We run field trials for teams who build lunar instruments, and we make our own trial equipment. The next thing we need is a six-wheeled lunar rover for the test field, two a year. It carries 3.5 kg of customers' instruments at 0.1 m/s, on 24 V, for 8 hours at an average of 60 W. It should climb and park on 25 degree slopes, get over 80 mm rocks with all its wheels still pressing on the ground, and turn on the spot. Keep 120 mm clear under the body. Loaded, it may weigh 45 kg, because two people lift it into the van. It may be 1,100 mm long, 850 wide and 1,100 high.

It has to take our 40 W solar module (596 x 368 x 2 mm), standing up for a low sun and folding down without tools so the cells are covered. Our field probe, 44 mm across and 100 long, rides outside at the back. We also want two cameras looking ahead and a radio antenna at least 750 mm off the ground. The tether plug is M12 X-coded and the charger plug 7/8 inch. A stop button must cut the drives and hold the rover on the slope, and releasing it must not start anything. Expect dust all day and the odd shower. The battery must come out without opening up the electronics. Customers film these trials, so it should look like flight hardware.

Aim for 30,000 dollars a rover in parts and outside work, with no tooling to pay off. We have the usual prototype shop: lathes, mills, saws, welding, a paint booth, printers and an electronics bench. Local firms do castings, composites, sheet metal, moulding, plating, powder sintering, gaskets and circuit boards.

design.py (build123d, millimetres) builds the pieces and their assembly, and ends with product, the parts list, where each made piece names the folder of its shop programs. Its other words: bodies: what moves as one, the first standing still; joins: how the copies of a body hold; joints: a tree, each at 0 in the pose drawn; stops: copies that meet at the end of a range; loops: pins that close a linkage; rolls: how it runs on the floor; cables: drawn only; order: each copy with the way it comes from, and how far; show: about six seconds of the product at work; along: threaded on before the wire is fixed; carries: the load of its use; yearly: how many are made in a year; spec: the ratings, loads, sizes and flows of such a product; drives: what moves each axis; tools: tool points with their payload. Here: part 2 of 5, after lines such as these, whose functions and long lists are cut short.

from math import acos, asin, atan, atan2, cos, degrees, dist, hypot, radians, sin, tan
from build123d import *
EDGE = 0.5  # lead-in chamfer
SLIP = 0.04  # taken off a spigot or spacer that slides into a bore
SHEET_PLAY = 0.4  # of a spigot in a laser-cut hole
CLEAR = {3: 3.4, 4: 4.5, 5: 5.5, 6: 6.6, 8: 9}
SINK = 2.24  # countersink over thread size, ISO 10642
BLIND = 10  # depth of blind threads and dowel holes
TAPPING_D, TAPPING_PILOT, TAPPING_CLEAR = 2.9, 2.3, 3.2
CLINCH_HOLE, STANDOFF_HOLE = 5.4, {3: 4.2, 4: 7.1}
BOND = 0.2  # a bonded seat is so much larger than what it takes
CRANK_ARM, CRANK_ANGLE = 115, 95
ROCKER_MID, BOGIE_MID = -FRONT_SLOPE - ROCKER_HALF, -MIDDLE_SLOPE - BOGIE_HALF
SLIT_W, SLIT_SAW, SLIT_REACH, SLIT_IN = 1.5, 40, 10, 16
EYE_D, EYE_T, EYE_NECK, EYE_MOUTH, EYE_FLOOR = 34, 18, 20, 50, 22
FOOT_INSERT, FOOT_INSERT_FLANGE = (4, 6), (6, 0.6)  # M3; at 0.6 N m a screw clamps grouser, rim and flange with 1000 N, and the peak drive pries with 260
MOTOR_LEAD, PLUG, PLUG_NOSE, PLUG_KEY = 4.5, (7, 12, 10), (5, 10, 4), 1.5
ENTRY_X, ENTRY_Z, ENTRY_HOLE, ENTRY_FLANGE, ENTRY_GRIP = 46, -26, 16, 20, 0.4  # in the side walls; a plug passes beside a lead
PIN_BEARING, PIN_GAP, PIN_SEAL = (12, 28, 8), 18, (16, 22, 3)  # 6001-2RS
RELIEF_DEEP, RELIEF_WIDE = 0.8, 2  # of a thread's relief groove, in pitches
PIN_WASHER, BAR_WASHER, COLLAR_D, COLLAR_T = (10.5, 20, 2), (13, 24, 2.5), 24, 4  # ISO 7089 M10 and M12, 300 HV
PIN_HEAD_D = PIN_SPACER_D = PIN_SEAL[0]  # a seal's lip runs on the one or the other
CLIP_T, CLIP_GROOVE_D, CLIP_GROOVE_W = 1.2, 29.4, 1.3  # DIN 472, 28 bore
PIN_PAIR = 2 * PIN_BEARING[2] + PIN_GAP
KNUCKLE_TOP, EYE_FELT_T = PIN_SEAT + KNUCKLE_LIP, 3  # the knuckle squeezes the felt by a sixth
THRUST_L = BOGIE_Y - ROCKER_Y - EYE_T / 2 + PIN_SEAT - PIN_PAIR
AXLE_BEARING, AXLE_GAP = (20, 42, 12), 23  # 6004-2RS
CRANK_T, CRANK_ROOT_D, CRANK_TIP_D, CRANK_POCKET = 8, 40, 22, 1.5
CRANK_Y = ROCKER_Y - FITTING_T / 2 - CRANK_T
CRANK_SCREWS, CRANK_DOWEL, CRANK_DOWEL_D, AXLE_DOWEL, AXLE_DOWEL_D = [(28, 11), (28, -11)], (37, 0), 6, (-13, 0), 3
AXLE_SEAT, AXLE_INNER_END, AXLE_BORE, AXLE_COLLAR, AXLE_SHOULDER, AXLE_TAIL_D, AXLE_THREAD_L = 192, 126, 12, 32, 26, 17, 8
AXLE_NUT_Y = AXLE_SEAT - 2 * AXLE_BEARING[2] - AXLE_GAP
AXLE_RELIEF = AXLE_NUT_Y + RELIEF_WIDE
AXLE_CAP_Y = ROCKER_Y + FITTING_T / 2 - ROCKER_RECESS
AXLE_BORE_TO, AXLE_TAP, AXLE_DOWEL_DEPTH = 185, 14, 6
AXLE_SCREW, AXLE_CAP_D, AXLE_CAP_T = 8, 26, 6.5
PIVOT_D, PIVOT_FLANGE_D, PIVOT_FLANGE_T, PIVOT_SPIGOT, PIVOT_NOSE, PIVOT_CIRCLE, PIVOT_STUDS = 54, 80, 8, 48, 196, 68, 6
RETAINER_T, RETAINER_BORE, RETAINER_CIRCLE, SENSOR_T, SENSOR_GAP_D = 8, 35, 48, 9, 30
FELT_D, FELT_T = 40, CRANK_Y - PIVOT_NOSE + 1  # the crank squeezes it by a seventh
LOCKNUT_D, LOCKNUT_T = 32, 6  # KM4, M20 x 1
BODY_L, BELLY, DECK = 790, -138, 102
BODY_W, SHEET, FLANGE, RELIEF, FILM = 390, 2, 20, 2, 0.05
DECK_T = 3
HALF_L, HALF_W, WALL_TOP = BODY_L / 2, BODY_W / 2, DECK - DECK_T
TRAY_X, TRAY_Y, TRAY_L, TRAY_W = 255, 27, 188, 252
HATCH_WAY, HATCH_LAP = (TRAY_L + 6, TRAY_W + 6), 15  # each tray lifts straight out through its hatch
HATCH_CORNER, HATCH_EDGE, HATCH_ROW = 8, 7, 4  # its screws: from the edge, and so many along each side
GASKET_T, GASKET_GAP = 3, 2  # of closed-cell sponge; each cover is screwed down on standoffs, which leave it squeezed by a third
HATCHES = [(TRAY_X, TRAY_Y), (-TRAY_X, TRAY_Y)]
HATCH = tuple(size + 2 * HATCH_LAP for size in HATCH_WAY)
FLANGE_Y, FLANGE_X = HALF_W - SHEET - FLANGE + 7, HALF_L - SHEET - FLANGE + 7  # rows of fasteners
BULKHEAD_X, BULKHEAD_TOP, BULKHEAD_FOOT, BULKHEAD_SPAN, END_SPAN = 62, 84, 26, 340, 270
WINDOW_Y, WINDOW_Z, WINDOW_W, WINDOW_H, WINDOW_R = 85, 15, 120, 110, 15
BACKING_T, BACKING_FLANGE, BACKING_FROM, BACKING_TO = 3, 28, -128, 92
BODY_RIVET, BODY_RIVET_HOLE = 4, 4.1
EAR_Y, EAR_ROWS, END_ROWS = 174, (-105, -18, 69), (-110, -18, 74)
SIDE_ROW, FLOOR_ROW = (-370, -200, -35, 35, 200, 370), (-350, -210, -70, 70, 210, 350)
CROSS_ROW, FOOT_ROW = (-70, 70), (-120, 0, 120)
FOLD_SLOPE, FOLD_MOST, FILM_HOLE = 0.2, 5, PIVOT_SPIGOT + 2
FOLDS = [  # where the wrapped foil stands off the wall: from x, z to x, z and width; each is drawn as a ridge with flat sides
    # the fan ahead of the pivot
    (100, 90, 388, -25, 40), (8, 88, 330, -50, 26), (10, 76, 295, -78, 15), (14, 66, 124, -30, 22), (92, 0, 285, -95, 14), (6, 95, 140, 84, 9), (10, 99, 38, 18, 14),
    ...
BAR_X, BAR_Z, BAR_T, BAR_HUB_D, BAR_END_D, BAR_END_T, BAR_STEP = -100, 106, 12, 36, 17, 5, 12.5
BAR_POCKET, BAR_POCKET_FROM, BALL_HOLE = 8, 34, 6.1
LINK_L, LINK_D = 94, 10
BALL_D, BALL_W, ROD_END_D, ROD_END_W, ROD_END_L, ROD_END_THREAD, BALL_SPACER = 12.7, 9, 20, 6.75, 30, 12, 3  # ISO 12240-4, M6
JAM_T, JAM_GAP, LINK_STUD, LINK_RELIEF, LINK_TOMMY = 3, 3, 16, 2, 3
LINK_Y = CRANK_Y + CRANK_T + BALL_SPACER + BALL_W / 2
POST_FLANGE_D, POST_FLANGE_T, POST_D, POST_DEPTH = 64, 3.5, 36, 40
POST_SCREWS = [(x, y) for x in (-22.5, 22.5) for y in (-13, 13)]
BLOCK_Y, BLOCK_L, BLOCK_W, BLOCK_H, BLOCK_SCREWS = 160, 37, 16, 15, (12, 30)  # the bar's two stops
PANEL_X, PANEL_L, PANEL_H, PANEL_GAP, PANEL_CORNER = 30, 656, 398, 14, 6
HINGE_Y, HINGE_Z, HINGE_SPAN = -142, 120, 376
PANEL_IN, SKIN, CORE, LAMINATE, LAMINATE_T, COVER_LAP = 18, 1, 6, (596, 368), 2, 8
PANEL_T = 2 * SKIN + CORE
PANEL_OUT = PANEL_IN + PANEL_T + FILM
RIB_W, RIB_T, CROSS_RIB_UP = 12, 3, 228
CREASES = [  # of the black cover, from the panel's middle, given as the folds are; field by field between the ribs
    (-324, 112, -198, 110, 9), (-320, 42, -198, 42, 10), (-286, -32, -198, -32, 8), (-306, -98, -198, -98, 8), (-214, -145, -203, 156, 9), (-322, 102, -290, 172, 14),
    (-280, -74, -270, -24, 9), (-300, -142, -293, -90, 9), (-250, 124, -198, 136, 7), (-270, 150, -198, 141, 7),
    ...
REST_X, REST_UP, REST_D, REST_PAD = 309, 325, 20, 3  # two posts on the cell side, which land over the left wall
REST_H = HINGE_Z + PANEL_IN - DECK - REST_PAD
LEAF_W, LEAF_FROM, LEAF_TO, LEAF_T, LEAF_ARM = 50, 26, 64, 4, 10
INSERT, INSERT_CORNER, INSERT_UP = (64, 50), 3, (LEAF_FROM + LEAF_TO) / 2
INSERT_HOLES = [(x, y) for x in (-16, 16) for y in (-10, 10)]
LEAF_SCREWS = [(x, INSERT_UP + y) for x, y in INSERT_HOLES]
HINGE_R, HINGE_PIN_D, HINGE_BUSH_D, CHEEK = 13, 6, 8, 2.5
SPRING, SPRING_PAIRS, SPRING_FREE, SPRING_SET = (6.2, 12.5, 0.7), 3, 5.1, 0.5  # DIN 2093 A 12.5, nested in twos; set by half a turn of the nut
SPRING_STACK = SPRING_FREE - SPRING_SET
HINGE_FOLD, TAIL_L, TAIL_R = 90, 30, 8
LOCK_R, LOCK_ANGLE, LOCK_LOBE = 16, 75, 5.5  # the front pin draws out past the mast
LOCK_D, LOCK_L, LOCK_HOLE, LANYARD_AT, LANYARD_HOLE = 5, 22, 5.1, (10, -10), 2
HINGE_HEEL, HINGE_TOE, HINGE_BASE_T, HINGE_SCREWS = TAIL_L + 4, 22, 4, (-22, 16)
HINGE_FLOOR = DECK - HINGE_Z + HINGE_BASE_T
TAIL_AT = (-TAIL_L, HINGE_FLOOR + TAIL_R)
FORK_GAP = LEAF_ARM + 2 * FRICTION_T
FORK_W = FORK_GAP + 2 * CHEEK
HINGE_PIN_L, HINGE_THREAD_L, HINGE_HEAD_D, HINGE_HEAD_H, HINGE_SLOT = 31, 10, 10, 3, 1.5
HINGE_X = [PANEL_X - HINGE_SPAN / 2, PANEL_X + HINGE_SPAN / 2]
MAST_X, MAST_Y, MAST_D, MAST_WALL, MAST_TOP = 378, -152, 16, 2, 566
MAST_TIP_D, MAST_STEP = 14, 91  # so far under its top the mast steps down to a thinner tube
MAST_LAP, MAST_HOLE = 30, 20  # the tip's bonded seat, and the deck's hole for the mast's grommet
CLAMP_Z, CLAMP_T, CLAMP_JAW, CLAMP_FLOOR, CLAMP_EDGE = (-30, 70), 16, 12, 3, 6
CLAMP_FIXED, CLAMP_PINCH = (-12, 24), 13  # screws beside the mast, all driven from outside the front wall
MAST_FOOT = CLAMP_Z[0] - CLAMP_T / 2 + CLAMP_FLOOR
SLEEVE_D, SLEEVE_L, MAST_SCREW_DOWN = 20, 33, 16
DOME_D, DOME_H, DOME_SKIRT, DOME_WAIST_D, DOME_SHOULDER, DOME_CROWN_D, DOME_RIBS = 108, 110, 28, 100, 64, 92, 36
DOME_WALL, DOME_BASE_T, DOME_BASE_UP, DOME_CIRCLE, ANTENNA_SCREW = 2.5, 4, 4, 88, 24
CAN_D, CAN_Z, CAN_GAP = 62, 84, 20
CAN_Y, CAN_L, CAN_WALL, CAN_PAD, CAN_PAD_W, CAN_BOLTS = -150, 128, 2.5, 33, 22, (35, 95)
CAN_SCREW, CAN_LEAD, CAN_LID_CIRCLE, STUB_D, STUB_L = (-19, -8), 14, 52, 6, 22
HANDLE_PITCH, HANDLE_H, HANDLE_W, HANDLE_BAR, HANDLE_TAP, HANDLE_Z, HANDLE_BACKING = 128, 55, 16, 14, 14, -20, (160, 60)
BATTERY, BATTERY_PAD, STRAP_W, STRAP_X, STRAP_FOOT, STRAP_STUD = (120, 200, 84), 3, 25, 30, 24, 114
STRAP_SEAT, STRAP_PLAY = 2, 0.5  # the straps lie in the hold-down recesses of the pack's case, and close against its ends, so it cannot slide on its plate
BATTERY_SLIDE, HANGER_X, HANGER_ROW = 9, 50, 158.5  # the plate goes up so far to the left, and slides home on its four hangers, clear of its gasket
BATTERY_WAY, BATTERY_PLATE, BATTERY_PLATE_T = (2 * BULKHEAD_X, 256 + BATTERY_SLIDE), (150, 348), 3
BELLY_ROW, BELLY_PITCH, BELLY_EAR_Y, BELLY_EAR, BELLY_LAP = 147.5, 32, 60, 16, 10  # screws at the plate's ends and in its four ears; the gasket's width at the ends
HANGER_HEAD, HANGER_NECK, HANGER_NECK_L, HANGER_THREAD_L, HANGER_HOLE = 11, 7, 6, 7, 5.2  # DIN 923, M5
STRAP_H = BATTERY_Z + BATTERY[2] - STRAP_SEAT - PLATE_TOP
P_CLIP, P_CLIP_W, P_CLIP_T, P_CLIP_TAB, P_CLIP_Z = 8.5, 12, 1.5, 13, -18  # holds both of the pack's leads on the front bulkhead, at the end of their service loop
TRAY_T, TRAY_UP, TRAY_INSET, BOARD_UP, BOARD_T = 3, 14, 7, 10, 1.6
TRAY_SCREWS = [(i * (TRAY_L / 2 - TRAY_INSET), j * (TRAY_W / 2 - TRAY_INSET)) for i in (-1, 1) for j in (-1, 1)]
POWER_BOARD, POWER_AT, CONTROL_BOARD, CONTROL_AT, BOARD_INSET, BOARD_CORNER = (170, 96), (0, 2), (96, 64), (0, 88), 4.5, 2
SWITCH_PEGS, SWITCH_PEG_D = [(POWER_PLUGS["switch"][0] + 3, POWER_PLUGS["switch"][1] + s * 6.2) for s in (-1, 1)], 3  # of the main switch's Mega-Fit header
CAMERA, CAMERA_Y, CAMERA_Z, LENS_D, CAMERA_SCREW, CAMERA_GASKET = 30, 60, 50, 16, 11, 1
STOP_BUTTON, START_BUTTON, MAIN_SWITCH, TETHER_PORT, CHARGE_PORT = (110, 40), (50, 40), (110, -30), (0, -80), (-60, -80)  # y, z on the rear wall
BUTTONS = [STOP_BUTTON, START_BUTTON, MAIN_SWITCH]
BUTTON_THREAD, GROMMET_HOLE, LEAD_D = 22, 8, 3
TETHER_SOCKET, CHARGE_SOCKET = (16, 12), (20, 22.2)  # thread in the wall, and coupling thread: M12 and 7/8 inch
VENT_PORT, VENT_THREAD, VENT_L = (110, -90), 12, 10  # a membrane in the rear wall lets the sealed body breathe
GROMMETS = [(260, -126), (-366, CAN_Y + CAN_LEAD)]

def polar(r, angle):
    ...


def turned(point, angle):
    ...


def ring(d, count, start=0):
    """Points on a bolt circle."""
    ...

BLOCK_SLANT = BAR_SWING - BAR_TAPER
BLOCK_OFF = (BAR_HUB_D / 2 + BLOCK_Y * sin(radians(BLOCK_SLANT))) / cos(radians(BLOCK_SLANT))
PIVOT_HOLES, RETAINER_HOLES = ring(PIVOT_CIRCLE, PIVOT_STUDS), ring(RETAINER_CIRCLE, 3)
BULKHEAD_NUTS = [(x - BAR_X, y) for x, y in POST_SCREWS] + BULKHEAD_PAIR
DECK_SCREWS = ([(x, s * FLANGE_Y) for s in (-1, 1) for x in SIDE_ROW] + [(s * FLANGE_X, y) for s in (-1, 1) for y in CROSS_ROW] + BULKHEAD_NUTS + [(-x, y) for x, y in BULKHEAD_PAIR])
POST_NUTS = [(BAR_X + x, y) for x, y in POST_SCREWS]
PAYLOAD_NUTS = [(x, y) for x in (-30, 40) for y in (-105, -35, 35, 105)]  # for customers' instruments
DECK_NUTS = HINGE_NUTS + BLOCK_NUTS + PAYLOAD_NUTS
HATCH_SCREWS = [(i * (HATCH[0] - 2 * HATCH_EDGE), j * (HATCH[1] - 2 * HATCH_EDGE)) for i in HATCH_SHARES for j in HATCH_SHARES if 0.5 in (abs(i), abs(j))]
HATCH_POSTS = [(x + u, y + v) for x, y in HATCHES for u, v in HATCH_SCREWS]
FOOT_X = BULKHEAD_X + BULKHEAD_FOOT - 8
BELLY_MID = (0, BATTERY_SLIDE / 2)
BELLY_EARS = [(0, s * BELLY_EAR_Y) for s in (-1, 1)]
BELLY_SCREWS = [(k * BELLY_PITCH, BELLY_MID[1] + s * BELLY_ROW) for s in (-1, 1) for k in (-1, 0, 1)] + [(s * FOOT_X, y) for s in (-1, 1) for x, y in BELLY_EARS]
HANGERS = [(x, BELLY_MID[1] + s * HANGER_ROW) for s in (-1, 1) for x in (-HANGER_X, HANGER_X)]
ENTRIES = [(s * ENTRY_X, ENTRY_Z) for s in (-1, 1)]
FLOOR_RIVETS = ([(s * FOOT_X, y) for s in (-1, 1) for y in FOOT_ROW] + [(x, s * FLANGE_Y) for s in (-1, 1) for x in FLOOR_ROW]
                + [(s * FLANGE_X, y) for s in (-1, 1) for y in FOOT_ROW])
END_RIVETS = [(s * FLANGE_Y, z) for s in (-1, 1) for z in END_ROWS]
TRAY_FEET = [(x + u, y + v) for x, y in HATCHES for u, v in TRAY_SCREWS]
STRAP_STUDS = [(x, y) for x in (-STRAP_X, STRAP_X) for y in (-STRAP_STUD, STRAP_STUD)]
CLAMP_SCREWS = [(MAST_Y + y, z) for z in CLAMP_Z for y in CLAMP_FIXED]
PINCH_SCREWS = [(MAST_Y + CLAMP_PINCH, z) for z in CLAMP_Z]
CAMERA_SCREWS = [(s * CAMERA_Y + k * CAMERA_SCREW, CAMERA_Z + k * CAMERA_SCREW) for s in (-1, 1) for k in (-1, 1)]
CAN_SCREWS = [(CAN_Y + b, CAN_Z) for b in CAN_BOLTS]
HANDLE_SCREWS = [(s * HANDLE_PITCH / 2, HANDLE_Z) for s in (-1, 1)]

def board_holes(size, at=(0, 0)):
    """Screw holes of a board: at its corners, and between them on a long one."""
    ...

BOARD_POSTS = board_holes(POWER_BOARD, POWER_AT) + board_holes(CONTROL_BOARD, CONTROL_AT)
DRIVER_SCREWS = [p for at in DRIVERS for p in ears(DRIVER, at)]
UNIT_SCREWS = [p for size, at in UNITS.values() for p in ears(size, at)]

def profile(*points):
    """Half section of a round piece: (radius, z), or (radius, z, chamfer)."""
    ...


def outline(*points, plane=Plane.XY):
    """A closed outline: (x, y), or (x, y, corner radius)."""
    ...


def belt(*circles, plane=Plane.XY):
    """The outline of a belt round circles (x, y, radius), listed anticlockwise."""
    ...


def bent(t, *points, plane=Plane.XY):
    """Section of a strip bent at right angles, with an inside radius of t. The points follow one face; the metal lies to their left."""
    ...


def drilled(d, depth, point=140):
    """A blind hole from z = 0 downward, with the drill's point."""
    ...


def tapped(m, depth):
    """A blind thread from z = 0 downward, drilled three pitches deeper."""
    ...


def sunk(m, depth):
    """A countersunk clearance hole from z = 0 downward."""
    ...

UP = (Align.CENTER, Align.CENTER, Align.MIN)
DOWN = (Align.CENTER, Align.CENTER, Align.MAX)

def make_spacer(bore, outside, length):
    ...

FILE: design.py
def make_thrust_collar():
    """Its flange lies on the bogie eye at z = 0, and its stem reaches through the circlip to the bearing's inner ring."""
    bore = (PIN_BEARING[0] + 0.1) / 2
    with BuildPart() as collar:
        revolve(profile((bore, 0, 0.3), (COLLAR_D / 2, 0, 0.3), (COLLAR_D / 2, COLLAR_T, 0.3), (PIN_SPACER_D / 2, COLLAR_T), (PIN_SPACER_D / 2, THRUST_L, 0.3), (bore, THRUST_L, 0.3)), Axis.Z)
    return collar.part


def make_seat_spacer():
    return make_spacer(PIN_BEARING[1] - 5, PIN_BEARING[1] - 0.1, PIN_GAP)


def crank_point(point):
    """A point of the rocker fitting, on the crank."""
    return turned(point, ROCKER_MID - CRANK_ANGLE)


def make_crank():
    """Its pin lies along +x; the lobe behind the axle is screwed to the rocker fitting."""
    lower, upper = (crank_point(p) for p in CRANK_SCREWS)
    with BuildPart() as crank:
        extrude(belt((CRANK_ARM, 0, CRANK_TIP_D / 2), (0, 0, CRANK_ROOT_D / 2), (*upper, 7), (*crank_point(CRANK_DOWEL), 6.5), (*lower, 7), (0, 0, CRANK_ROOT_D / 2)), CRANK_T / 2, both=True)
        for s in (-1, 1):
            extrude(belt((30, 0, 13), (CRANK_ARM - 20, 0, 8), plane=Plane.XY.offset(s * CRANK_T / 2)), -s * CRANK_POCKET, mode=Mode.SUBTRACT)
        for s in (0, 180):
            with Locations(Rot(s, 0, 0) * Pos(0, 0, CRANK_T / 2)):
                CounterSinkHole(AXLE_BEARING[0] / 2, AXLE_BEARING[0] / 2 + EDGE, counter_sink_angle=90)
        for points, d in (([(CRANK_ARM, 0)], 6), ([lower, upper], CLEAR[5]), ([crank_point(CRANK_DOWEL)], CRANK_DOWEL_D + SLIP), ([crank_point(AXLE_DOWEL)], AXLE_DOWEL_D + 0.1)):
            with Locations(*points):
                Hole(d / 2)
    return crank.part


def make_rocker_axle():
    """z is the distance from the rover's centre plane. Its inner end is bored for lightness."""
    r, end, thread = AXLE_BEARING[0] / 2, AXLE_CAP_Y - EDGE, AXLE_NUT_Y - AXLE_THREAD_L
    seat, cone = r - SLIP / 4, AXLE_BORE / 2 * tan(radians(20))
    with BuildPart() as axle:
        revolve(profile((AXLE_BORE / 2, AXLE_INNER_END, 1), (AXLE_TAIL_D / 2, AXLE_INNER_END, EDGE), (AXLE_TAIL_D / 2, thread), (r, thread, 0.7), (r, AXLE_NUT_Y), (r - RELIEF_DEEP, AXLE_NUT_Y),
                        (r - RELIEF_DEEP, AXLE_RELIEF), (r, AXLE_RELIEF), (r, AXLE_SEAT), (AXLE_SHOULDER / 2, AXLE_SEAT), (AXLE_SHOULDER / 2, AXLE_SEAT + EDGE), (AXLE_COLLAR / 2, AXLE_SEAT + EDGE),
                        (AXLE_COLLAR / 2, CRANK_Y, 0.3), (seat, CRANK_Y), (seat, end, EDGE), (0, end), (0, AXLE_BORE_TO + cone), (AXLE_BORE / 2, AXLE_BORE_TO)), Axis.Z)
        with Locations((0, 0, end)):
            add(tapped(AXLE_SCREW, AXLE_TAP), mode=Mode.SUBTRACT)
        with Locations((*AXLE_DOWEL, CRANK_Y)):
            add(drilled(AXLE_DOWEL_D, AXLE_DOWEL_DEPTH), mode=Mode.SUBTRACT)
    return axle.part


def make_axle_cap():
    """Clamps the fitting and the crank against the axle's collar. It bears on z = 0."""
    with BuildPart() as cap:
        revolve(profile((0, 0), (AXLE_CAP_D / 2, 0, 0.3), (AXLE_CAP_D / 2, AXLE_CAP_T, 1.5), (0, AXLE_CAP_T)), Axis.Z)
        with Locations((0, 0, AXLE_CAP_T)):
            add(sunk(AXLE_SCREW, AXLE_CAP_T), mode=Mode.SUBTRACT)
    return cap.part


PIVOT_FACE = HALF_W - SHEET - BACKING_T


def make_pivot_housing():
    """z is the distance from the rover's centre plane."""
    seat, lip, back = AXLE_BEARING[1] / 2, AXLE_COLLAR / 2 + EDGE, PIVOT_FACE - PIVOT_FLANGE_T
    with BuildPart() as housing:
        revolve(profile((seat, AXLE_NUT_Y, EDGE), (PIVOT_D / 2, AXLE_NUT_Y, EDGE), (PIVOT_D / 2, back), (PIVOT_FLANGE_D / 2, back, EDGE), (PIVOT_FLANGE_D / 2, PIVOT_FACE, EDGE),
                        (PIVOT_SPIGOT / 2, PIVOT_FACE), (PIVOT_SPIGOT / 2, PIVOT_NOSE, EDGE), (lip, PIVOT_NOSE), (lip, AXLE_SEAT), (seat, AXLE_SEAT)), Axis.Z)
        with Locations(*[(x, y, PIVOT_FACE) for x, y in PIVOT_HOLES]):
            Hole(CLEAR[5] / 2, PIVOT_FLANGE_T)
        with Locations(*[Pos(x, y, AXLE_NUT_Y) * Rot(180, 0, 0) for x, y in RETAINER_HOLES]):
            add(tapped(3, BLIND), mode=Mode.SUBTRACT)
    return housing.part


def make_bearing_retainer():
    with BuildPart() as retainer:
        add(make_spacer(RETAINER_BORE, PIVOT_D, RETAINER_T))
        with Locations(*RETAINER_HOLES):
            Hole(CLEAR[3] / 2)
    return retainer.part


def make_axle_spacer():
    return make_spacer(AXLE_BEARING[0] + 0.1, AXLE_SHOULDER, AXLE_GAP)


def make_pivot_spacer():
    return make_spacer(AXLE_BEARING[1] - 6, AXLE_BEARING[1] - 0.1, AXLE_GAP)


def make_flat_ring(bore, outside, t):
    with BuildPart() as flat:
        with BuildSketch():
            Circle(outside / 2)
            Circle(bore / 2, mode=Mode.SUBTRACT)
        extrude(amount=t)
    return flat.part


def make_dust_ring():
    return make_flat_ring(AXLE_COLLAR, FELT_D, FELT_T)


def make_bogie_dust_ring():
    return make_flat_ring(COLLAR_D + 1, EYE_D, EYE_FELT_T)


# ---------------------------------------------------------------- Differential

def make_differential_bar():
    """Along y, standing on z = 0. A hard washer is let into each face of its hub."""
    with BuildPart() as bar:
        extrude(belt((0, LINK_Y, BAR_END_D / 2), (0, 0, BAR_HUB_D / 2), (0, -LINK_Y, BAR_END_D / 2), (0, 0, BAR_HUB_D / 2)), BAR_T)
        for s in (-1, 1):
            with Locations((0, s * LINK_Y, BAR_END_T)):
                Box(BAR_HUB_D, 2 * BAR_STEP, BAR_T, align=UP, mode=Mode.SUBTRACT)
                Hole(BALL_HOLE / 2)
            extrude(belt((0, s * BAR_POCKET_FROM, 11), (0, s * (LINK_Y - 30), 5.5), plane=Plane.XY.offset(BAR_T)), -BAR_POCKET, mode=Mode.SUBTRACT)
        with Locations(Pos(0, 0, BAR_T), Rot(180, 0, 0)):
            CounterBoreHole(PIN_BEARING[0] / 2, (BAR_WASHER[1] + BOND) / 2, BAR_WASHER[2])
            with Locations((0, 0, -BAR_WASHER[2])):
                Cone(PIN_BEARING[0] / 2, PIN_BEARING[0] / 2 + EDGE, EDGE, align=DOWN, mode=Mode.SUBTRACT)
    return bar.part


POST_SEAT = BAR_Z - THRUST_L - DECK


def make_differential_housing():
    """Its flange lies on the deck, at z = 0."""
    seat, lip, groove = PIN_BEARING[1] / 2, PIN_SEAL[1] / 2, POST_SEAT - PIN_PAIR
    with BuildPart() as housing:
        revolve(profile((seat, -POST_DEPTH, EDGE), (POST_D / 2, -POST_DEPTH, EDGE), (POST_D / 2, 0), (POST_FLANGE_D / 2, 0), (POST_FLANGE_D / 2, POST_FLANGE_T, EDGE), (lip, POST_FLANGE_T, EDGE),
                        (lip, POST_SEAT), (seat, POST_SEAT), (seat, groove), (CLIP_GROOVE_D / 2, groove), (CLIP_GROOVE_D / 2, groove - CLIP_GROOVE_W), (seat, groove - CLIP_GROOVE_W)), Axis.Z)
        with Locations(*[(x, y, POST_FLANGE_T) for x, y in POST_SCREWS]):
            add(sunk(4, POST_FLANGE_T), mode=Mode.SUBTRACT)
    return housing.part


LINK_BODY = LINK_L - 2 * (ROD_END_L + JAM_T + JAM_GAP)


def make_link_rod():
    """A tommy bar in its cross hole holds it while the jam nuts are tightened."""
    shoulder, neck = LINK_BODY / 2, 3 - RELIEF_DEEP
    half = [(LINK_D / 2, shoulder, EDGE), (neck, shoulder), (neck, shoulder + LINK_RELIEF), (3, shoulder + LINK_RELIEF), (3, shoulder + LINK_STUD, 0.7), (0, shoulder + LINK_STUD)]
    with BuildPart() as rod:
        revolve(profile(*half, *[(r, -z, *c) for r, z, *c in half[::-1]]), Axis.Z)
        with Locations(Rot(0, 90, 0)):
            Hole(LINK_TOMMY / 2)
    return rod.part


def make_ball_spacer():
    return make_spacer(BALL_HOLE, 9, BALL_SPACER)


def make_stop_block():
    """Its slanted face, through the origin, lies flat on the bar's flank. The second block is the same, turned over."""
    w, lean = BLOCK_W / 2, BLOCK_W / 2 * tan(radians(BLOCK_SLANT))
    with BuildPart() as block:
        extrude(outline((lean, -w, 1), (-lean, w, 1), (-BLOCK_L, w, 3), (-BLOCK_L, -w, 3)), BLOCK_H / 2, both=True)
        with Locations(*[(-x, 0) for x in BLOCK_SCREWS]):
            Hole(CLEAR[4] / 2)
    return block.part


# ---------------------------------------------------------------- Body

def make_side_plate():
    """In place on the left side. All four edges are folded inward."""
    top, bottom, end, free = WALL_TOP, BELLY + SHEET, HALF_L - SHEET, HALF_W - SHEET - FLANGE
    keep = 2 * SHEET + RELIEF
    with BuildPart() as side:
        extrude(bent(SHEET, (free, bottom), (HALF_W, bottom), (HALF_W, top), (free, top), plane=Plane.YZ), end - keep, both=True)
        extrude(bent(SHEET, (end, free), (end, HALF_W), (-end, HALF_W), (-end, free), plane=Plane.XY.offset(bottom + keep)), top - bottom - 2 * keep)
        with Locations(Plane.XZ.offset(-HALF_W)):
            Hole((PIVOT_SPIGOT + SHEET_PLAY) / 2, 2 * SHEET)
            with Locations(*PIVOT_HOLES):
                Hole(2.5, 2 * SHEET)
            with Locations(*ENTRIES):
                Hole(ENTRY_HOLE / 2, 2 * SHEET)
        with Locations(*[(x, FLANGE_Y, top) for x in SIDE_ROW]):
            Hole(CLINCH_HOLE / 2, 2 * SHEET)
        with Locations(*[(x, FLANGE_Y, bottom) for x in FLOOR_ROW], *[Pos(s * end, FLANGE_Y, z) * Rot(0, 90, 0) for s in (-1, 1) for z in END_ROWS]):
            Hole(BODY_RIVET_HOLE / 2, 2 * SHEET)
    return side.part


def make_end_plate(holes):
    """In place at the front. holes: (y, z) points and their diameter."""
    top, bottom, free, keep = WALL_TOP, BELLY + SHEET, HALF_L - SHEET - FLANGE, 2 * SHEET + RELIEF
    with BuildPart() as plate:
        extrude(bent(SHEET, (free, bottom), (HALF_L, bottom), (HALF_L, top), (free, top), plane=Plane.XZ), END_SPAN / 2, both=True)
        with BuildSketch(Plane.YZ.offset(HALF_L)):
            with Locations((0, (top + bottom) / 2)):
                Rectangle(BODY_W, top - bottom)
                with GridLocations(0, top - bottom, 1, 2):
                    Rectangle(END_SPAN + 2 * SHEET, 2 * keep, mode=Mode.SUBTRACT)
        extrude(amount=-SHEET)
        with Locations(*[(FLANGE_X, y, top) for y in CROSS_ROW]):
            Hole(CLINCH_HOLE / 2, 2 * SHEET)
        with Locations(*[(FLANGE_X, y, bottom) for y in FOOT_ROW]):
            Hole(BODY_RIVET_HOLE / 2, 2 * SHEET)
        for points, d in [(END_RIVETS, BODY_RIVET_HOLE), (HANDLE_SCREWS, CLEAR[6]), *holes]:
            with Locations(*[Pos(HALF_L, y, z) * Rot(0, 90, 0) for y, z in points]):
                Hole(d / 2, 2 * SHEET)
    return plate.part


def from_behind(points):
    return [(-y, z) for y, z in points]


CAMERAS = [(s * CAMERA_Y, CAMERA_Z) for s in (-1, 1)]


def make_front_plate():
    return make_end_plate([(CLAMP_SCREWS + PINCH_SCREWS, CLEAR[4]), (CAMERA_SCREWS, CLEAR[3]), (CAMERAS, LENS_D + 0.5)])


def make_rear_plate():
    return make_end_plate([(from_behind(CAN_SCREWS), CLEAR[4]), (from_behind(BUTTONS), BUTTON_THREAD + 0.3),
                           (from_behind([TETHER_PORT]), TETHER_SOCKET[0] + 0.3), (from_behind([CHARGE_PORT]), CHARGE_SOCKET[0] + 0.3), (from_behind([VENT_PORT]), VENT_THREAD + 0.3)])


def make_sheet(length, width, t, holes, windows=(), corner=1, window_corner=1):
    """A flat sheet on z = 0. holes: points and their diameter; windows: centres, length and width."""
    with BuildPart() as sheet:
        with BuildSketch():
            RectangleRounded(length, width, corner)
            for points, d in holes:
                with Locations(*points):
                    Circle(d / 2, mode=Mode.SUBTRACT)
            for points, a, b in windows:
                with Locations(*points):
                    RectangleRounded(a, b, window_corner, mode=Mode.SUBTRACT)
        extrude(amount=t)
    return sheet.part


def make_floor():
    return make_sheet(BODY_L, BODY_W, SHEET, [(FLOOR_RIVETS, BODY_RIVET_HOLE), (TRAY_FEET + BELLY_SCREWS, STANDOFF_HOLE[4]), (HANGERS, HANGER_HOLE)], [([BELLY_MID], *BATTERY_WAY)])


def make_belly_gasket():
    """Is bonded under the floor, round the battery's opening."""
    return make_sheet(BATTERY_PLATE[0], BATTERY_WAY[1] + 2 * BELLY_LAP, GASKET_T, [], [([(0, 0)], *BATTERY_WAY)], corner=5)


def make_battery_plate():
    """Carries the battery, and comes off from below with it. It hangs in its keyholes while its screws are out."""
    with BuildPart() as plate:
        with BuildSketch():
            RectangleRounded(*BATTERY_PLATE, 5)
            with Locations(*BELLY_EARS):
                SlotCenterToCenter(2 * FOOT_X, BELLY_EAR)
            for points, d in ((BELLY_SCREWS, CLEAR[4]), (STRAP_STUDS, 5)):
                with Locations(*points):
                    Circle(d / 2, mode=Mode.SUBTRACT)
            with Locations(*[(x, y - BATTERY_SLIDE) for x, y in HANGERS]):
                Circle(HANGER_HEAD / 2 + 0.25, mode=Mode.SUBTRACT)
                SlotArc(Edge.make_line((0, 0), (0, BATTERY_SLIDE)), HANGER_NECK + SHEET_PLAY, mode=Mode.SUBTRACT)
        extrude(amount=BATTERY_PLATE_T)
    return plate.part


def make_deck():
    return make_sheet(BODY_L, BODY_W, DECK_T, [(DECK_SCREWS + POST_NUTS, CLEAR[4]), (DECK_NUTS, CLINCH_HOLE), (HATCH_POSTS, STANDOFF_HOLE[4]), ([(BAR_X, 0)], POST_D + SHEET_PLAY),
                                               ([(MAST_X, MAST_Y)], MAST_HOLE), (GROMMETS, GROMMET_HOLE)], [(HATCHES, *HATCH_WAY)])


def make_hatch():
    return make_sheet(*HATCH, SHEET, [(HATCH_SCREWS, CLEAR[4])], corner=HATCH_CORNER)


def make_hatch_gasket():
    """Is bonded under its hatch, and fits round the deck's standoffs."""
    return make_sheet(*HATCH, GASKET_T, [(HATCH_SCREWS, STANDOFF_HOLE[4] + SHEET_PLAY)], [([(0, 0)], *HATCH_WAY)], corner=HATCH_CORNER)


def make_camera_gasket():
    """Is bonded behind the front wall, round a camera's opening."""
    return make_sheet(CAMERA, CAMERA, CAMERA_GASKET, [([(0, 0)], LENS_D + 0.5), ([(k * CAMERA_SCREW, k * CAMERA_SCREW) for k in (-1, 1)], CLEAR[3])])


def make_handle_backing():
    """Spreads a handle's pull behind its end wall."""
    return make_sheet(*HANDLE_BACKING, BACKING_T, [([(y, 0) for y, z in HANDLE_SCREWS], CLEAR[6])], corner=5)


def make_bulkhead():
    """In place ahead of the rocker axis; the rear one is the same, turned round."""
    top, bottom, keep = WALL_TOP, BELLY + SHEET, 2 * SHEET + RELIEF
    with BuildPart() as bulkhead:
        extrude(bent(SHEET, (BULKHEAD_X + BULKHEAD_TOP, top), (BULKHEAD_X, top), (BULKHEAD_X, bottom), (BULKHEAD_X + BULKHEAD_FOOT, bottom), plane=Plane.XZ), BULKHEAD_SPAN / 2, both=True)
        with BuildSketch(Plane.YZ.offset(BULKHEAD_X)):
            with Locations((0, (BACKING_FROM + BACKING_TO) / 2)):
                RectangleRounded(2 * PIVOT_FACE - 8, BACKING_TO - BACKING_FROM, 3)
        extrude(amount=SHEET)
        with BuildSketch(Plane.YZ.offset(BULKHEAD_X)):
            with Locations((-WINDOW_Y, WINDOW_Z), (WINDOW_Y, WINDOW_Z)):
                RectangleRounded(WINDOW_W, WINDOW_H, WINDOW_R)
            with Locations(*[(s * EAR_Y, z) for s in (-1, 1) for z in EAR_ROWS]):
                Circle(BODY_RIVET_HOLE / 2)
            with Locations((0, P_CLIP_Z + P_CLIP_TAB)):
                Circle(CLEAR[4] / 2)
        extrude(amount=SHEET, mode=Mode.SUBTRACT)
        for points, z, d in ((BULKHEAD_NUTS, top, CLINCH_HOLE), ([(-BAR_X, 0)], top, POST_D + 1), ([(FOOT_X, y) for y in FOOT_ROW], bottom, BODY_RIVET_HOLE),
                             ([(FOOT_X, y) for x, y in BELLY_EARS], bottom, CLEAR[5])):
            with Locations(*[(x, y, z) for x, y in points]):
                Hole(d / 2, 2 * SHEET)
    return bulkhead.part


def make_backing_channel():
    """In place on the left side. It takes the pivot's moment into both bulkheads."""
    back = HALF_W - SHEET
    with BuildPart() as channel:
        extrude(bent(BACKING_T, (BULKHEAD_X, back - BACKING_FLANGE), (BULKHEAD_X, back), (-BULKHEAD_X, back), (-BULKHEAD_X, back - BACKING_FLANGE), plane=Plane.XY.offset(BACKING_FROM)), BACKING_TO - BACKING_FROM)
        with Locations(Plane.XZ.offset(-back)):
            Hole((PIVOT_SPIGOT + SHEET_PLAY) / 2, 2 * BACKING_T)
            with Locations(*PIVOT_HOLES):
                Hole(CLEAR[5] / 2, 2 * BACKING_T)
            with Locations(*ENTRIES):
                Hole(ENTRY_HOLE / 2, 2 * BACKING_T)
        with Locations(*[Pos(0, EAR_Y, z) * Rot(0, 90, 0) for z in EAR_ROWS]):
            Hole(BODY_RIVET_HOLE / 2)
    return channel.part


def fold(x0, z0, x1, z1, width):
    """One fold of the film: a low ridge that runs out at both ends."""
    a, b = Vector(x0, z0), Vector(x1, z1)
    crest, across = a + (b - a) * 0.55, Vector(z0 - z1, x1 - x0).normalized() * width / 2
    with BuildPart() as ridge:
        loft([Face(Wire.make_polygon([a, crest - across, b, crest + across])), Vertex(crest.X, crest.Y, min(FOLD_SLOPE * width, FOLD_MOST))], ruled=True)
    return ridge.part


FILM_L, FILM_H, FILM_MID = BODY_L + 2 * FILM, DECK - BELLY + 2 * FILM, (DECK + BELLY) / 2


def wrinkled(flat, folds):
    """A flat film on z = 0, as it lies when it is taped on."""
    ridges = [fold(*f) for f in folds]
    with BuildPart() as film:
        add(flat)
        with Locations((0, 0, FILM)):
            add(ridges)
        add(ridges, mode=Mode.SUBTRACT)
    return film.part


def make_side_film_blank():
    """Lies on z = 0, with the rocker axis at its origin."""
    with BuildPart() as film:
        with BuildSketch():
            with Locations((0, FILM_MID)):
                Rectangle(FILM_L, FILM_H)
            Circle(FILM_HOLE / 2, mode=Mode.SUBTRACT)
            with Locations(*ENTRIES):
                Circle(ENTRY_FLANGE / 2, mode=Mode.SUBTRACT)
        extrude(amount=FILM)
    return film.part


def make_side_film():
    return wrinkled(make_side_film_blank(), FOLDS)


def make_deck_film():
    """Is cut away wherever something stands or lands on the deck."""
    rests = [(PANEL_X + s * REST_X, HINGE_Y + REST_UP) for s in (-1, 1)]
    return make_sheet(BODY_L, BODY_W, FILM, [(DECK_SCREWS + PAYLOAD_NUTS, 10), (GROMMETS, GROMMET_HOLE + 6), ([(BAR_X, 0)], POST_FLANGE_D + 1), ([(MAST_X, MAST_Y)], MAST_HOLE + 6), (rests, REST_D)],
                      [([(x, HINGE_Y + (HINGE_TOE - HINGE_HEEL) / 2) for x in HINGE_X], FORK_W + 2, HINGE_TOE + HINGE_HEEL + 2), (HATCHES, HATCH[0] + 1, HATCH[1] + 1),
                       ([(BAR_X + BLOCK_OFF + BLOCK_L / 2, s * BLOCK_Y) for s in (-1, 1)], BLOCK_L + 4, BLOCK_W + 2)])


def make_hatch_film():
    return make_sheet(*HATCH, FILM, [(HATCH_SCREWS, 9)], corner=HATCH_CORNER)


def make_floor_film():
    return make_sheet(BODY_L, BODY_W, FILM, [(FLOOR_RIVETS, 9)], [([BELLY_MID], 2 * (FOOT_X + 6), 2 * (HANGER_ROW + 6))])


def on_end_film(points):
    return [(y, z - FILM_MID) for y, z in points]


def make_front_film():
    return make_sheet(BODY_W, FILM_H, FILM, [(on_end_film(END_RIVETS + CLAMP_SCREWS + PINCH_SCREWS), 9), (on_end_film(HANDLE_SCREWS), 1.5 * HANDLE_W)], [(on_end_film(CAMERAS), CAMERA + 2, CAMERA + 2)])


def make_rear_film():
    return make_sheet(BODY_W, FILM_H, FILM, [(on_end_film(END_RIVETS), 9), (on_end_film(HANDLE_SCREWS), 1.5 * HANDLE_W), (on_end_film(from_behind([*BUTTONS, TETHER_PORT, CHARGE_PORT, VENT_PORT])), 34)],
                      [(on_end_film([(-CAN_Y - sum(CAN_BOLTS) / 2, CAN_Z)]), BRACKET_L + 2, CAN_GAP + 2)])

def make_front_tray():
    return make_sheet(TRAY_L, TRAY_W, TRAY_T, [(TRAY_SCREWS, CLEAR[4]), (BOARD_POSTS, STANDOFF_HOLE[3]), (DRIVER_SCREWS, 3)], corner=4)


def make_rear_tray():
    return make_sheet(TRAY_L, TRAY_W, TRAY_T, [(TRAY_SCREWS, CLEAR[4]), (UNIT_SCREWS, 3)], corner=4)


def make_battery_strap():
    """Stands on the battery plate, at z = 0."""
    y, top = BATTERY[1] / 2 + STRAP_PLAY, STRAP_H
    with BuildPart() as strap:
        extrude(bent(SHEET, (-y - STRAP_FOOT, 0), (-y, 0), (-y, top), (y, top), (y, 0), (y + STRAP_FOOT, 0), plane=Plane.YZ), STRAP_W / 2, both=True)
        with Locations((0, -STRAP_STUD), (0, STRAP_STUD)):
            Hole(CLEAR[5] / 2)
    return strap.part


def make_battery_pad():
    return make_sheet(*BATTERY[:2], BATTERY_PAD, [], corner=5)


def make_power_board():
    return make_sheet(*POWER_BOARD, BOARD_T, [(board_holes(POWER_BOARD), 3.2), (SWITCH_PEGS, SWITCH_PEG_D)], corner=BOARD_CORNER)


def make_controller_board():
    return make_sheet(*CONTROL_BOARD, BOARD_T, [(board_holes(CONTROL_BOARD), 3.2)], corner=BOARD_CORNER)


# ---------------------------------------------------------------- Panel

PANEL_MID = PANEL_GAP + PANEL_H / 2
PANEL_INSERTS = [(s * HINGE_SPAN / 2, INSERT_UP - PANEL_MID) for s in (-1, 1)]
PANEL_SCREWS = [(x + u, y + v) for x, y in PANEL_INSERTS for u, v in INSERT_HOLES]
RIB_L = PANEL_GAP + PANEL_H - LEAF_TO


def make_inner_skin():
    return make_sheet(PANEL_L, PANEL_H, SKIN, [], corner=PANEL_CORNER)


def make_panel_core():
    return make_sheet(PANEL_L, PANEL_H, CORE, [], [(PANEL_INSERTS, INSERT[0] + SHEET_PLAY, INSERT[1] + SHEET_PLAY)], PANEL_CORNER, INSERT_CORNER + SHEET_PLAY / 2)


def make_outer_skin():
    return make_sheet(PANEL_L, PANEL_H, SKIN, [(PANEL_SCREWS, CLEAR[4])], corner=PANEL_CORNER)


def make_panel_cover_blank():
    margin = PANEL_T + COVER_LAP
    return make_sheet(PANEL_L + 2 * margin, PANEL_H + 2 * margin, FILM, [(PANEL_SCREWS, CLEAR[4])], corner=PANEL_CORNER + 2 * margin)


def make_panel_cover():
    """Lies on z = 0. Its margin is wrapped round the panel's edge and taped to the inner skin."""
    with BuildPart() as cover:
        with BuildSketch(Plane.XY.offset(FILM)):
            RectangleRounded(PANEL_L + 2 * FILM, PANEL_H + 2 * FILM, PANEL_CORNER + FILM)
            with Locations(*PANEL_SCREWS):
                Circle(CLEAR[4] / 2, mode=Mode.SUBTRACT)
        extrude(amount=-PANEL_T - 2 * FILM)
        for inset, depth in ((0, PANEL_T), (COVER_LAP, PANEL_T + FILM)):
            with BuildSketch():
                RectangleRounded(PANEL_L - 2 * inset, PANEL_H - 2 * inset, PANEL_CORNER)
            extrude(amount=-depth, mode=Mode.SUBTRACT)
    return wrinkled(cover.part, CREASES)


def make_rest_post():
    """Is bonded to the inner skin at z = 0, and carries a rubber pad."""
    with BuildPart() as post:
        revolve(outline((0, 0), (REST_D / 2, 0), (REST_D / 2, 3), (REST_D / 2 - 4, 8, 5), (REST_D / 2 - 4, REST_H - 8, 5), (REST_D / 2, REST_H - 3), (REST_D / 2, REST_H), (0, REST_H),
                        plane=Plane.XZ), Axis.Z)
    return post.part


def make_panel_insert():
    """A hard point in the core, with the four threads of a hinge leaf."""
    return make_sheet(*INSERT, CORE, [(INSERT_HOLES, 4)], corner=INSERT_CORNER)


def make_rib(length):
    with BuildPart() as rib:
        with BuildSketch(Plane.YZ):
            Rectangle(RIB_W, RIB_T)
        extrude(amount=length / 2, both=True)
    return rib.part


def make_upright_rib():
    return make_rib(RIB_L)


def make_cross_rib():
    return make_rib(HINGE_SPAN - RIB_W)


LOCK_AT = polar(LOCK_R, LOCK_ANGLE)
LOCK_HOLES = [LOCK_AT, turned(LOCK_AT, HINGE_FOLD)]  # in the leaf: upright and folded


def make_hinge_leaf():
    """z is the hinge axis, +y is up along the panel. Its tail lies on the foot while the panel stands."""
    under, face, back = PANEL_GAP - 4, -PANEL_OUT - LEAF_T, TAIL_AT[0] - TAIL_R
    with BuildPart() as leaf:
        with BuildSketch() as arm:
            add(belt((0, 0, HINGE_R), (*LOCK_AT, LOCK_LOBE), (*TAIL_AT, TAIL_R)))
            add(outline((back, TAIL_AT[1]), (0, TAIL_AT[1]), (0, under), (-PANEL_OUT, under, 3.5), (-PANEL_OUT, LEAF_TO), (face, LEAF_TO), (back, LEAF_FROM)))
            fillet(arm.vertices().sort_by_distance((-PANEL_IN, under, 0))[0], 3.5)
            Circle(HINGE_BUSH_D / 2, mode=Mode.SUBTRACT)
            with Locations(*LOCK_HOLES):
                Circle(LOCK_HOLE / 2, mode=Mode.SUBTRACT)
        extrude(amount=LEAF_ARM / 2, both=True)
        with Locations((face, LEAF_FROM)):
            Box(LEAF_T, LEAF_TO - LEAF_FROM, LEAF_W, align=(Align.MIN, Align.MIN, Align.CENTER))
        with Locations(*[Pos(face, up, x) * Rot(0, 90, 0) for x, up in LEAF_SCREWS]):
            Hole(CLEAR[4] / 2, 2 * LEAF_T)
    return leaf.part


def make_hinge_foot():
    """z is the hinge axis, +y is up. Its cheeks are thin, so that the springs draw them onto the friction washers."""
    sole = DECK - HINGE_Z
    with BuildPart() as foot:
        with BuildSketch():
            add(outline((-HINGE_HEEL, sole), (HINGE_TOE, sole), (HINGE_TOE, HINGE_FLOOR), (HINGE_R, HINGE_FLOOR, 3), (HINGE_R, 0), (-HINGE_R, 0), (-HINGE_R, HINGE_FLOOR, 3), (-HINGE_HEEL, HINGE_FLOOR)))
            add(belt((0, 0, HINGE_R), (*LOCK_AT, LOCK_LOBE)))
            for at, d in (((0, 0), HINGE_PIN_D), (LOCK_AT, LOCK_HOLE), (LANYARD_AT, LANYARD_HOLE)):
                with Locations(at):
                    Circle(d / 2, mode=Mode.SUBTRACT)
        extrude(amount=FORK_W / 2, both=True)
        with Locations((0, HINGE_FLOOR)):
            Box(3 * HINGE_HEEL, 3 * HINGE_R, FORK_GAP, align=(Align.CENTER, Align.MIN, Align.CENTER), mode=Mode.SUBTRACT)
        with Locations(*[Pos(x, HINGE_FLOOR) * Rot(-90, 0, 0) for x in HINGE_SCREWS]):
            add(sunk(4, HINGE_BASE_T), mode=Mode.SUBTRACT)
    return foot.part


def make_hinge_bush():
    return make_spacer(HINGE_PIN_D + SLIP, HINGE_BUSH_D - SLIP, LEAF_ARM - 0.2)


def make_hinge_pin():
    """Its head bears on the disc springs, at z = 0; a screwdriver holds it while the nut sets them."""
    r = (HINGE_PIN_D - 0.02) / 2
    with BuildPart() as pin:
        revolve(profile((0, HINGE_HEAD_H), (HINGE_HEAD_D / 2, HINGE_HEAD_H, EDGE), (HINGE_HEAD_D / 2, 0), (r, 0), (r, -HINGE_PIN_L, 0.7), (0, -HINGE_PIN_L)), Axis.Z)
        with Locations((0, 0, HINGE_HEAD_H)):
            Box(HINGE_SLOT, HINGE_HEAD_D, HINGE_SLOT, align=DOWN, mode=Mode.SUBTRACT)
    return pin.part


# ---------------------------------------------------------------- Mast and canister

def make_mast():
    """Its top, with the seat for the tip, is z = 0."""
    with BuildPart() as mast:
        with BuildSketch():
            Circle(MAST_D / 2)
            Circle(MAST_D / 2 - MAST_WALL, mode=Mode.SUBTRACT)
        extrude(amount=MAST_FOOT - MAST_TOP + MAST_STEP)
        add(drilled(MAST_TIP_D + BOND, MAST_LAP, 118), mode=Mode.SUBTRACT)
    return mast.part


def make_mast_tip():
    """Its top is z = 0."""
    with BuildPart() as tip:
        with BuildSketch():
            Circle(MAST_TIP_D / 2)
            Circle(MAST_TIP_D / 2 - MAST_WALL, mode=Mode.SUBTRACT)
        extrude(amount=-MAST_STEP - MAST_LAP)
        with Locations(Pos(0, 0, -MAST_SCREW_DOWN) * Rot(-90, 0, 0)):
            Cylinder(TAPPING_PILOT / 2, MAST_TIP_D, align=UP, mode=Mode.SUBTRACT)
    return tip.part


CLAMP_BACK = HALF_L - SHEET - MAST_X


def make_clamp(floor):
    """The mast is its z axis; it bears on the front wall at +x. The pinch screw comes through that wall and draws the jaw at -x."""
    near, far = CLAMP_FIXED[0] - CLAMP_EDGE, CLAMP_FIXED[1] + CLAMP_EDGE
    with BuildPart() as clamp:
        extrude(outline((CLAMP_BACK, near), (CLAMP_BACK, far), (-CLAMP_JAW, far, 3), (-CLAMP_JAW, near / 3, 8), (-3, near, 3)), CLAMP_T / 2, both=True)
        Hole(MAST_D / 2 - MAST_WALL)
        with Locations((0, 0, CLAMP_T / 2)):
            CounterSinkHole(MAST_D / 2, MAST_D / 2 + EDGE, CLAMP_T - floor, counter_sink_angle=90)
        Box(SLIT_W, far, CLAMP_T, align=(Align.CENTER, Align.MIN, Align.CENTER), mode=Mode.SUBTRACT)
        with Locations(*[Pos(CLAMP_BACK, y) * Rot(0, 90, 0) for y in CLAMP_FIXED]):
            add(tapped(4, BLIND), mode=Mode.SUBTRACT)
        with Locations(Pos(0, CLAMP_PINCH) * Rot(0, 90, 0)):
            Cylinder(2, CLAMP_JAW, align=DOWN, mode=Mode.SUBTRACT)
            Cylinder(CLEAR[4] / 2, CLAMP_BACK, align=UP, mode=Mode.SUBTRACT)
    return clamp.part


def make_mast_clamp():
    return make_clamp(0)


def make_mast_foot():
    """The lower clamp. The mast stands on its floor, and the antenna's lead passes through."""
    return make_clamp(CLAMP_FLOOR)


DOME_SEAT = DOME_BASE_UP + DOME_BASE_T


def make_dome_base():
    """The mast's top is z = 0."""
    r, bore = DOME_D / 2 - DOME_WALL - 1.3, MAST_TIP_D / 2 + 0.2
    with BuildPart() as base:
        revolve(outline((bore + EDGE, -SLEEVE_L), (SLEEVE_D / 2, -SLEEVE_L, 0.8), (SLEEVE_D / 2, DOME_BASE_UP, 6), (r, DOME_BASE_UP), (r, DOME_SEAT), (5, DOME_SEAT), (5, 0), (bore, 0),
                        (bore, EDGE - SLEEVE_L), plane=Plane.XZ), Axis.Z)
        for points, d in ((ring(DOME_CIRCLE, 3), TAPPING_CLEAR), (ring(2 * ANTENNA_SCREW, 2), CLEAR[3])):
            with Locations(*points):
                Hole(d / 2)
        with Locations(Pos(0, 0, -MAST_SCREW_DOWN) * Rot(-90, 0, 0)):
            Cylinder(TAPPING_CLEAR / 2, SLEEVE_D, align=UP, mode=Mode.SUBTRACT)
    return base.part


def dome_section(wall):
    """Half section of the dome, less a wall: a flared skirt, a tapering side and a round crown."""
    crown, top = DOME_CROWN_D / 2 - wall, DOME_H - wall
    with BuildSketch(Plane.XZ) as sketch:
        with BuildLine():
            Polyline((0, top), (0, 0), (DOME_D / 2 - wall, 0), (DOME_WAIST_D / 2 + 1 - wall, DOME_SKIRT), (DOME_WAIST_D / 2 - wall, DOME_SKIRT + 1), (crown, DOME_SHOULDER + 4))
            TangentArc((0, top), (crown, DOME_SHOULDER + 4), tangent=(1, 0))
        make_face()
    return sketch.sketch


def make_dome():
    """Its rim is z = 0."""
    with BuildPart() as dome:
        revolve(dome_section(0), Axis.Z)
        with PolarLocations(DOME_WAIST_D / 2 - 0.6, DOME_RIBS):
            with Locations((0, 0, DOME_SKIRT - 1)):
                Box(2.4, 2, 7, align=UP)
        revolve(dome_section(DOME_WALL), Axis.Z, mode=Mode.SUBTRACT)
        with PolarLocations(DOME_CIRCLE / 2, 3):
            with Locations((0, 0, DOME_BASE_T)):
                Cylinder(4, 12, align=UP)
                Box(7.5, 6, 12, align=(Align.MIN, Align.CENTER, Align.MIN))
                Cylinder(TAPPING_PILOT / 2, 12, align=UP, mode=Mode.SUBTRACT)
    return dome.part


def make_canister():
    """Its closed end is z = 0; the pad at +x lies on the bracket."""
    r, inside = CAN_D / 2, CAN_D / 2 - CAN_WALL
    with BuildPart() as can:
        revolve(outline((0, 0), (r, 0, 1.5), (r, -CAN_L), (inside, -CAN_L), (inside, -CAN_WALL), (0, -CAN_WALL), plane=Plane.XZ), Axis.Z)
        with Locations((CAN_PAD, 0, -sum(CAN_BOLTS) / 2)):
            Box(10, CAN_PAD_W, BRACKET_L, align=(Align.MAX, Align.CENTER, Align.CENTER))
        with Locations(*[Pos(CAN_PAD, 0, -b) * Rot(0, 90, 0) for b in CAN_BOLTS]):
            Hole(2.5, 9)
        with Locations(*[(x, y, -CAN_L) for x, y in ring(CAN_LID_CIRCLE, 3)]):
            Cylinder(3.4, 12, align=UP)
            Cylinder(TAPPING_PILOT / 2, 12, align=UP, mode=Mode.SUBTRACT)
        Hole(CLEAR[5] / 2, 2 * CAN_WALL)
        with Locations(CAN_SCREW):
            Hole(CLEAR[3] / 2, 2 * CAN_WALL)
        with Locations(Pos(0, r, -CAN_LEAD) * Rot(90, 0, 0)):
            Hole(LEAD_D / 2 + 0.2, 2 * CAN_WALL)
    return can.part


BRACKET_L = CAN_BOLTS[1] - CAN_BOLTS[0] + 24


def make_canister_lid():
    with BuildPart() as lid:
        revolve(outline((0, 0), (CAN_D / 2, 0), (CAN_D / 2, -3, 1.5), (0, -3), plane=Plane.XZ), Axis.Z)
        with Locations(*ring(CAN_LID_CIRCLE, 3)):
            Hole(TAPPING_CLEAR / 2)
    return lid.part


def make_canister_bracket():
    """A square bar along z, between the canister and the rear wall."""
    with BuildPart() as bracket:
        Box(CAN_GAP, CAN_GAP, BRACKET_L)
        with Locations(*[Pos(0, 0, s * (CAN_BOLTS[1] - CAN_BOLTS[0]) / 2) * Rot(0, 90, 0) for s in (-1, 1)]):
            Hole(CLEAR[4] / 2)
    return bracket.part


# ---------------------------------------------------------------- Bought parts

def make_screw(m, length, head_d, head_h, edge, key):
    """A socket screw with a round head; edge: how far its rim is chamfered."""
    with BuildPart() as screw:
        revolve(profile((0, head_h), (head_d / 2, head_h, edge), (head_d / 2, 0), (m / 2, 0), (m / 2, -length, 0.12 * m), (0, -length)), Axis.Z)
        with BuildSketch(Plane.XY.offset(head_h)):
            RegularPolygon(key / 2, 6, major_radius=False)
        extrude(amount=-head_h * 0.55, mode=Mode.SUBTRACT)
    return screw.part


def make_cap_screw(m, length):
    """ISO 4762."""
    return make_screw(m, length, {3: 5.5, 4: 7}[m], m, 0.1 * m, {3: 2.5, 4: 3}[m])


def make_button_screw(m, length):
    """ISO 7380."""
    return make_screw(m, length, {3: 5.7, 4: 7.6, 5: 9.5, 6: 10.5}[m], 0.55 * m, 0.4 * m, {3: 2, 4: 2.5, 5: 3, 6: 4}[m])


def make_sunk_screw(m, length):
    """ISO 10642."""
    head = SINK * m / 2
    with BuildPart() as screw:
        revolve(profile((0, 0), (head, 0), (m / 2, m / 2 - head), (m / 2, -length, 0.1 * m), (0, -length)), Axis.Z)
        with BuildSketch():
            RegularPolygon({3: 2, 4: 2.5, 8: 5}[m] / 2, 6, major_radius=False)
        extrude(amount=-0.45 * m, mode=Mode.SUBTRACT)
    return screw.part


def make_tapping_screw(length):
    with BuildPart() as screw:
        revolve(profile((0, 2.4), (2.75, 2.4, 1), (2.75, 0), (TAPPING_D / 2, 0), (TAPPING_D / 2, 2.3 - length), (0.3, -length), (0, -length)), Axis.Z)
    return screw.part


def make_nut(m, flats, height, collar=0):
    """A hexagon nut; collar: the height of its nylon insert."""
    with BuildPart() as nut:
        with BuildSketch():
            RegularPolygon(flats / 2, 6, major_radius=False)
        extrude(amount=height)
        if collar:
            Cylinder(0.46 * flats, height + collar, align=UP)
        Hole(m / 2)
    return nut.part


def make_rivet(d, grip):
    head, high = 0.875 * d, 0.6 * d
    with BuildPart() as rivet:
        revolve(profile((0, high), (head / 2, 0.8 * high), (head, 0), (d / 2, 0), (d / 2, -grip), (head, -grip), (head / 2, -grip - 0.8 * high), (0, -grip - high)), Axis.Z)
    return rivet.part


def make_ring(bore, outside, height):
    """Washers, standoffs, sleeves and round nuts."""
    with BuildPart() as part:
        Cylinder(outside / 2, height, align=UP)
        Hole(bore / 2)
    return part.part


def make_dowel(d, length):
    with BuildPart() as dowel:
        revolve(profile((0, 0), (d / 2, 0, d / 10), (d / 2, length, d / 10), (0, length)), Axis.Z)
    return dowel.part


def make_clinch_nut():
    with BuildPart() as nut:
        revolve(profile((2, -0.9), (CLINCH_HOLE / 2, -0.9), (CLINCH_HOLE / 2, 0), (3.95, 0), (3.95, 2), (2, 2)), Axis.Z)
    return nut.part


def make_stud(length):
    with BuildPart() as stud:
        revolve(profile((0, 0), (2.5, 0), (2.5, length, 0.6), (0, length)), Axis.Z)
    return stud.part


def make_hanger_screw():
    """DIN 923. Its shoulder bears on z = 0."""
    top = HANGER_NECK_L + 2.7
    with BuildPart() as screw:
        revolve(profile((0, top), (HANGER_HEAD / 2, top, EDGE), (HANGER_HEAD / 2, HANGER_NECK_L), (HANGER_NECK / 2, HANGER_NECK_L), (HANGER_NECK / 2, 0), (2.5, 0),
                        (2.5, -HANGER_THREAD_L, EDGE), (0, -HANGER_THREAD_L)), Axis.Z)
        with Locations((0, 0, top)):
            Box(1.2, HANGER_HEAD, 1.3, align=DOWN, mode=Mode.SUBTRACT)
    return screw.part


def make_disc_springs():
    """As set, standing on z = 0. The two springs of a nested pair are drawn as one"""
    bore, rim, t, h = SPRING[0] / 2, SPRING[1] / 2, 2 * SPRING[2], SPRING_STACK / SPRING_PAIRS
    with BuildPart() as stack:
        for k in range(SPRING_PAIRS):
            low, high = (bore, rim) if k % 2 else (rim, bore)
            flat = (high - low) / 10
            revolve(profile((low, k * h), (low + flat, k * h), (high, (k + 1) * h - t), (high, (k + 1) * h), (high - flat, (k + 1) * h), (low, k * h + t)), Axis.Z)
    return stack.part


def make_foot_pad():
    with BuildPart() as pad:
        revolve(profile((0, 0), (REST_D / 2, 0), (0.42 * REST_D, -REST_PAD), (0, -REST_PAD)), Axis.Z)
    return pad.part


def make_heat_insert():
    with BuildPart() as insert:
        Cylinder(2.5, 8, align=DOWN)
        Hole(2)
    return insert.part


def make_spoke_insert():
    """Its flange's face is z = 0. Its knurl, 4.6 across, melts into the nylon and is drawn at the hole's size"""
    (d, length), (flange, t) = FOOT_INSERT, FOOT_INSERT_FLANGE
    with BuildPart() as insert:
        revolve(profile((1.5, 0), (flange / 2, 0, 0.2), (flange / 2, -t), (d / 2, -t), (d / 2, -length), (1.5, -length)), Axis.Z)
    return insert.part


def make_inner_ring(bore, outside, width):
    return make_spacer(bore, bore + 0.32 * (outside - bore), width)


def make_outer_ring(bore, outside, width):
    return make_spacer(bore + 0.32 * (outside - bore) + 0.6, outside, width)


def make_circlip():
    with BuildPart() as clip:
        with BuildSketch():
            Circle(CLIP_GROOVE_D / 2)
            with Locations((0.5, 0)):
                Circle(CLIP_GROOVE_D / 2 - 2.4, mode=Mode.SUBTRACT)
            Rectangle(CLIP_GROOVE_D, 8, align=(Align.MIN, Align.CENTER), mode=Mode.SUBTRACT)
        extrude(amount=CLIP_T)
    return clip.part


def make_locknut():
    with BuildPart() as nut:
        add(make_spacer(AXLE_BEARING[0], LOCKNUT_D, LOCKNUT_T))
        revolve(profile((AXLE_SHOULDER / 2, 0), (LOCKNUT_D / 2, 0), (LOCKNUT_D / 2, 1.5)), Axis.Z, mode=Mode.SUBTRACT)
        with PolarLocations(LOCKNUT_D / 2, 4):
            Box(4, 4, 2 * LOCKNUT_T, mode=Mode.SUBTRACT)
    return nut.part


def make_lip_seal(bore, outside, width):
    """Drawn as fitted: it is sold 0.15 over its seat, with its lip 0.8 under the shaft"""
    r, seat = bore / 2, (outside + SLIP) / 2
    with BuildPart() as seal:
        revolve(profile((r + 1.2, 0), (seat, 0, 0.3), (seat, width), (r + 1.2, width), (r, width - 1), (r, width - 2)), Axis.Z)
    return seal.part


def make_plug_nose(over=0, size=PLUG_NOSE):
    """Keyed by a cut corner. It goes in from z = 0 downward; over: how much larger it is than its socket."""
    x, y = (size[0] + over) / 2, (size[1] + over) / 2
    with BuildPart() as nose:
        extrude(outline((-x, -y), (x, -y), (x, y - PLUG_KEY), (x - PLUG_KEY, y), (-x, y)), -size[2])
    return nose.part
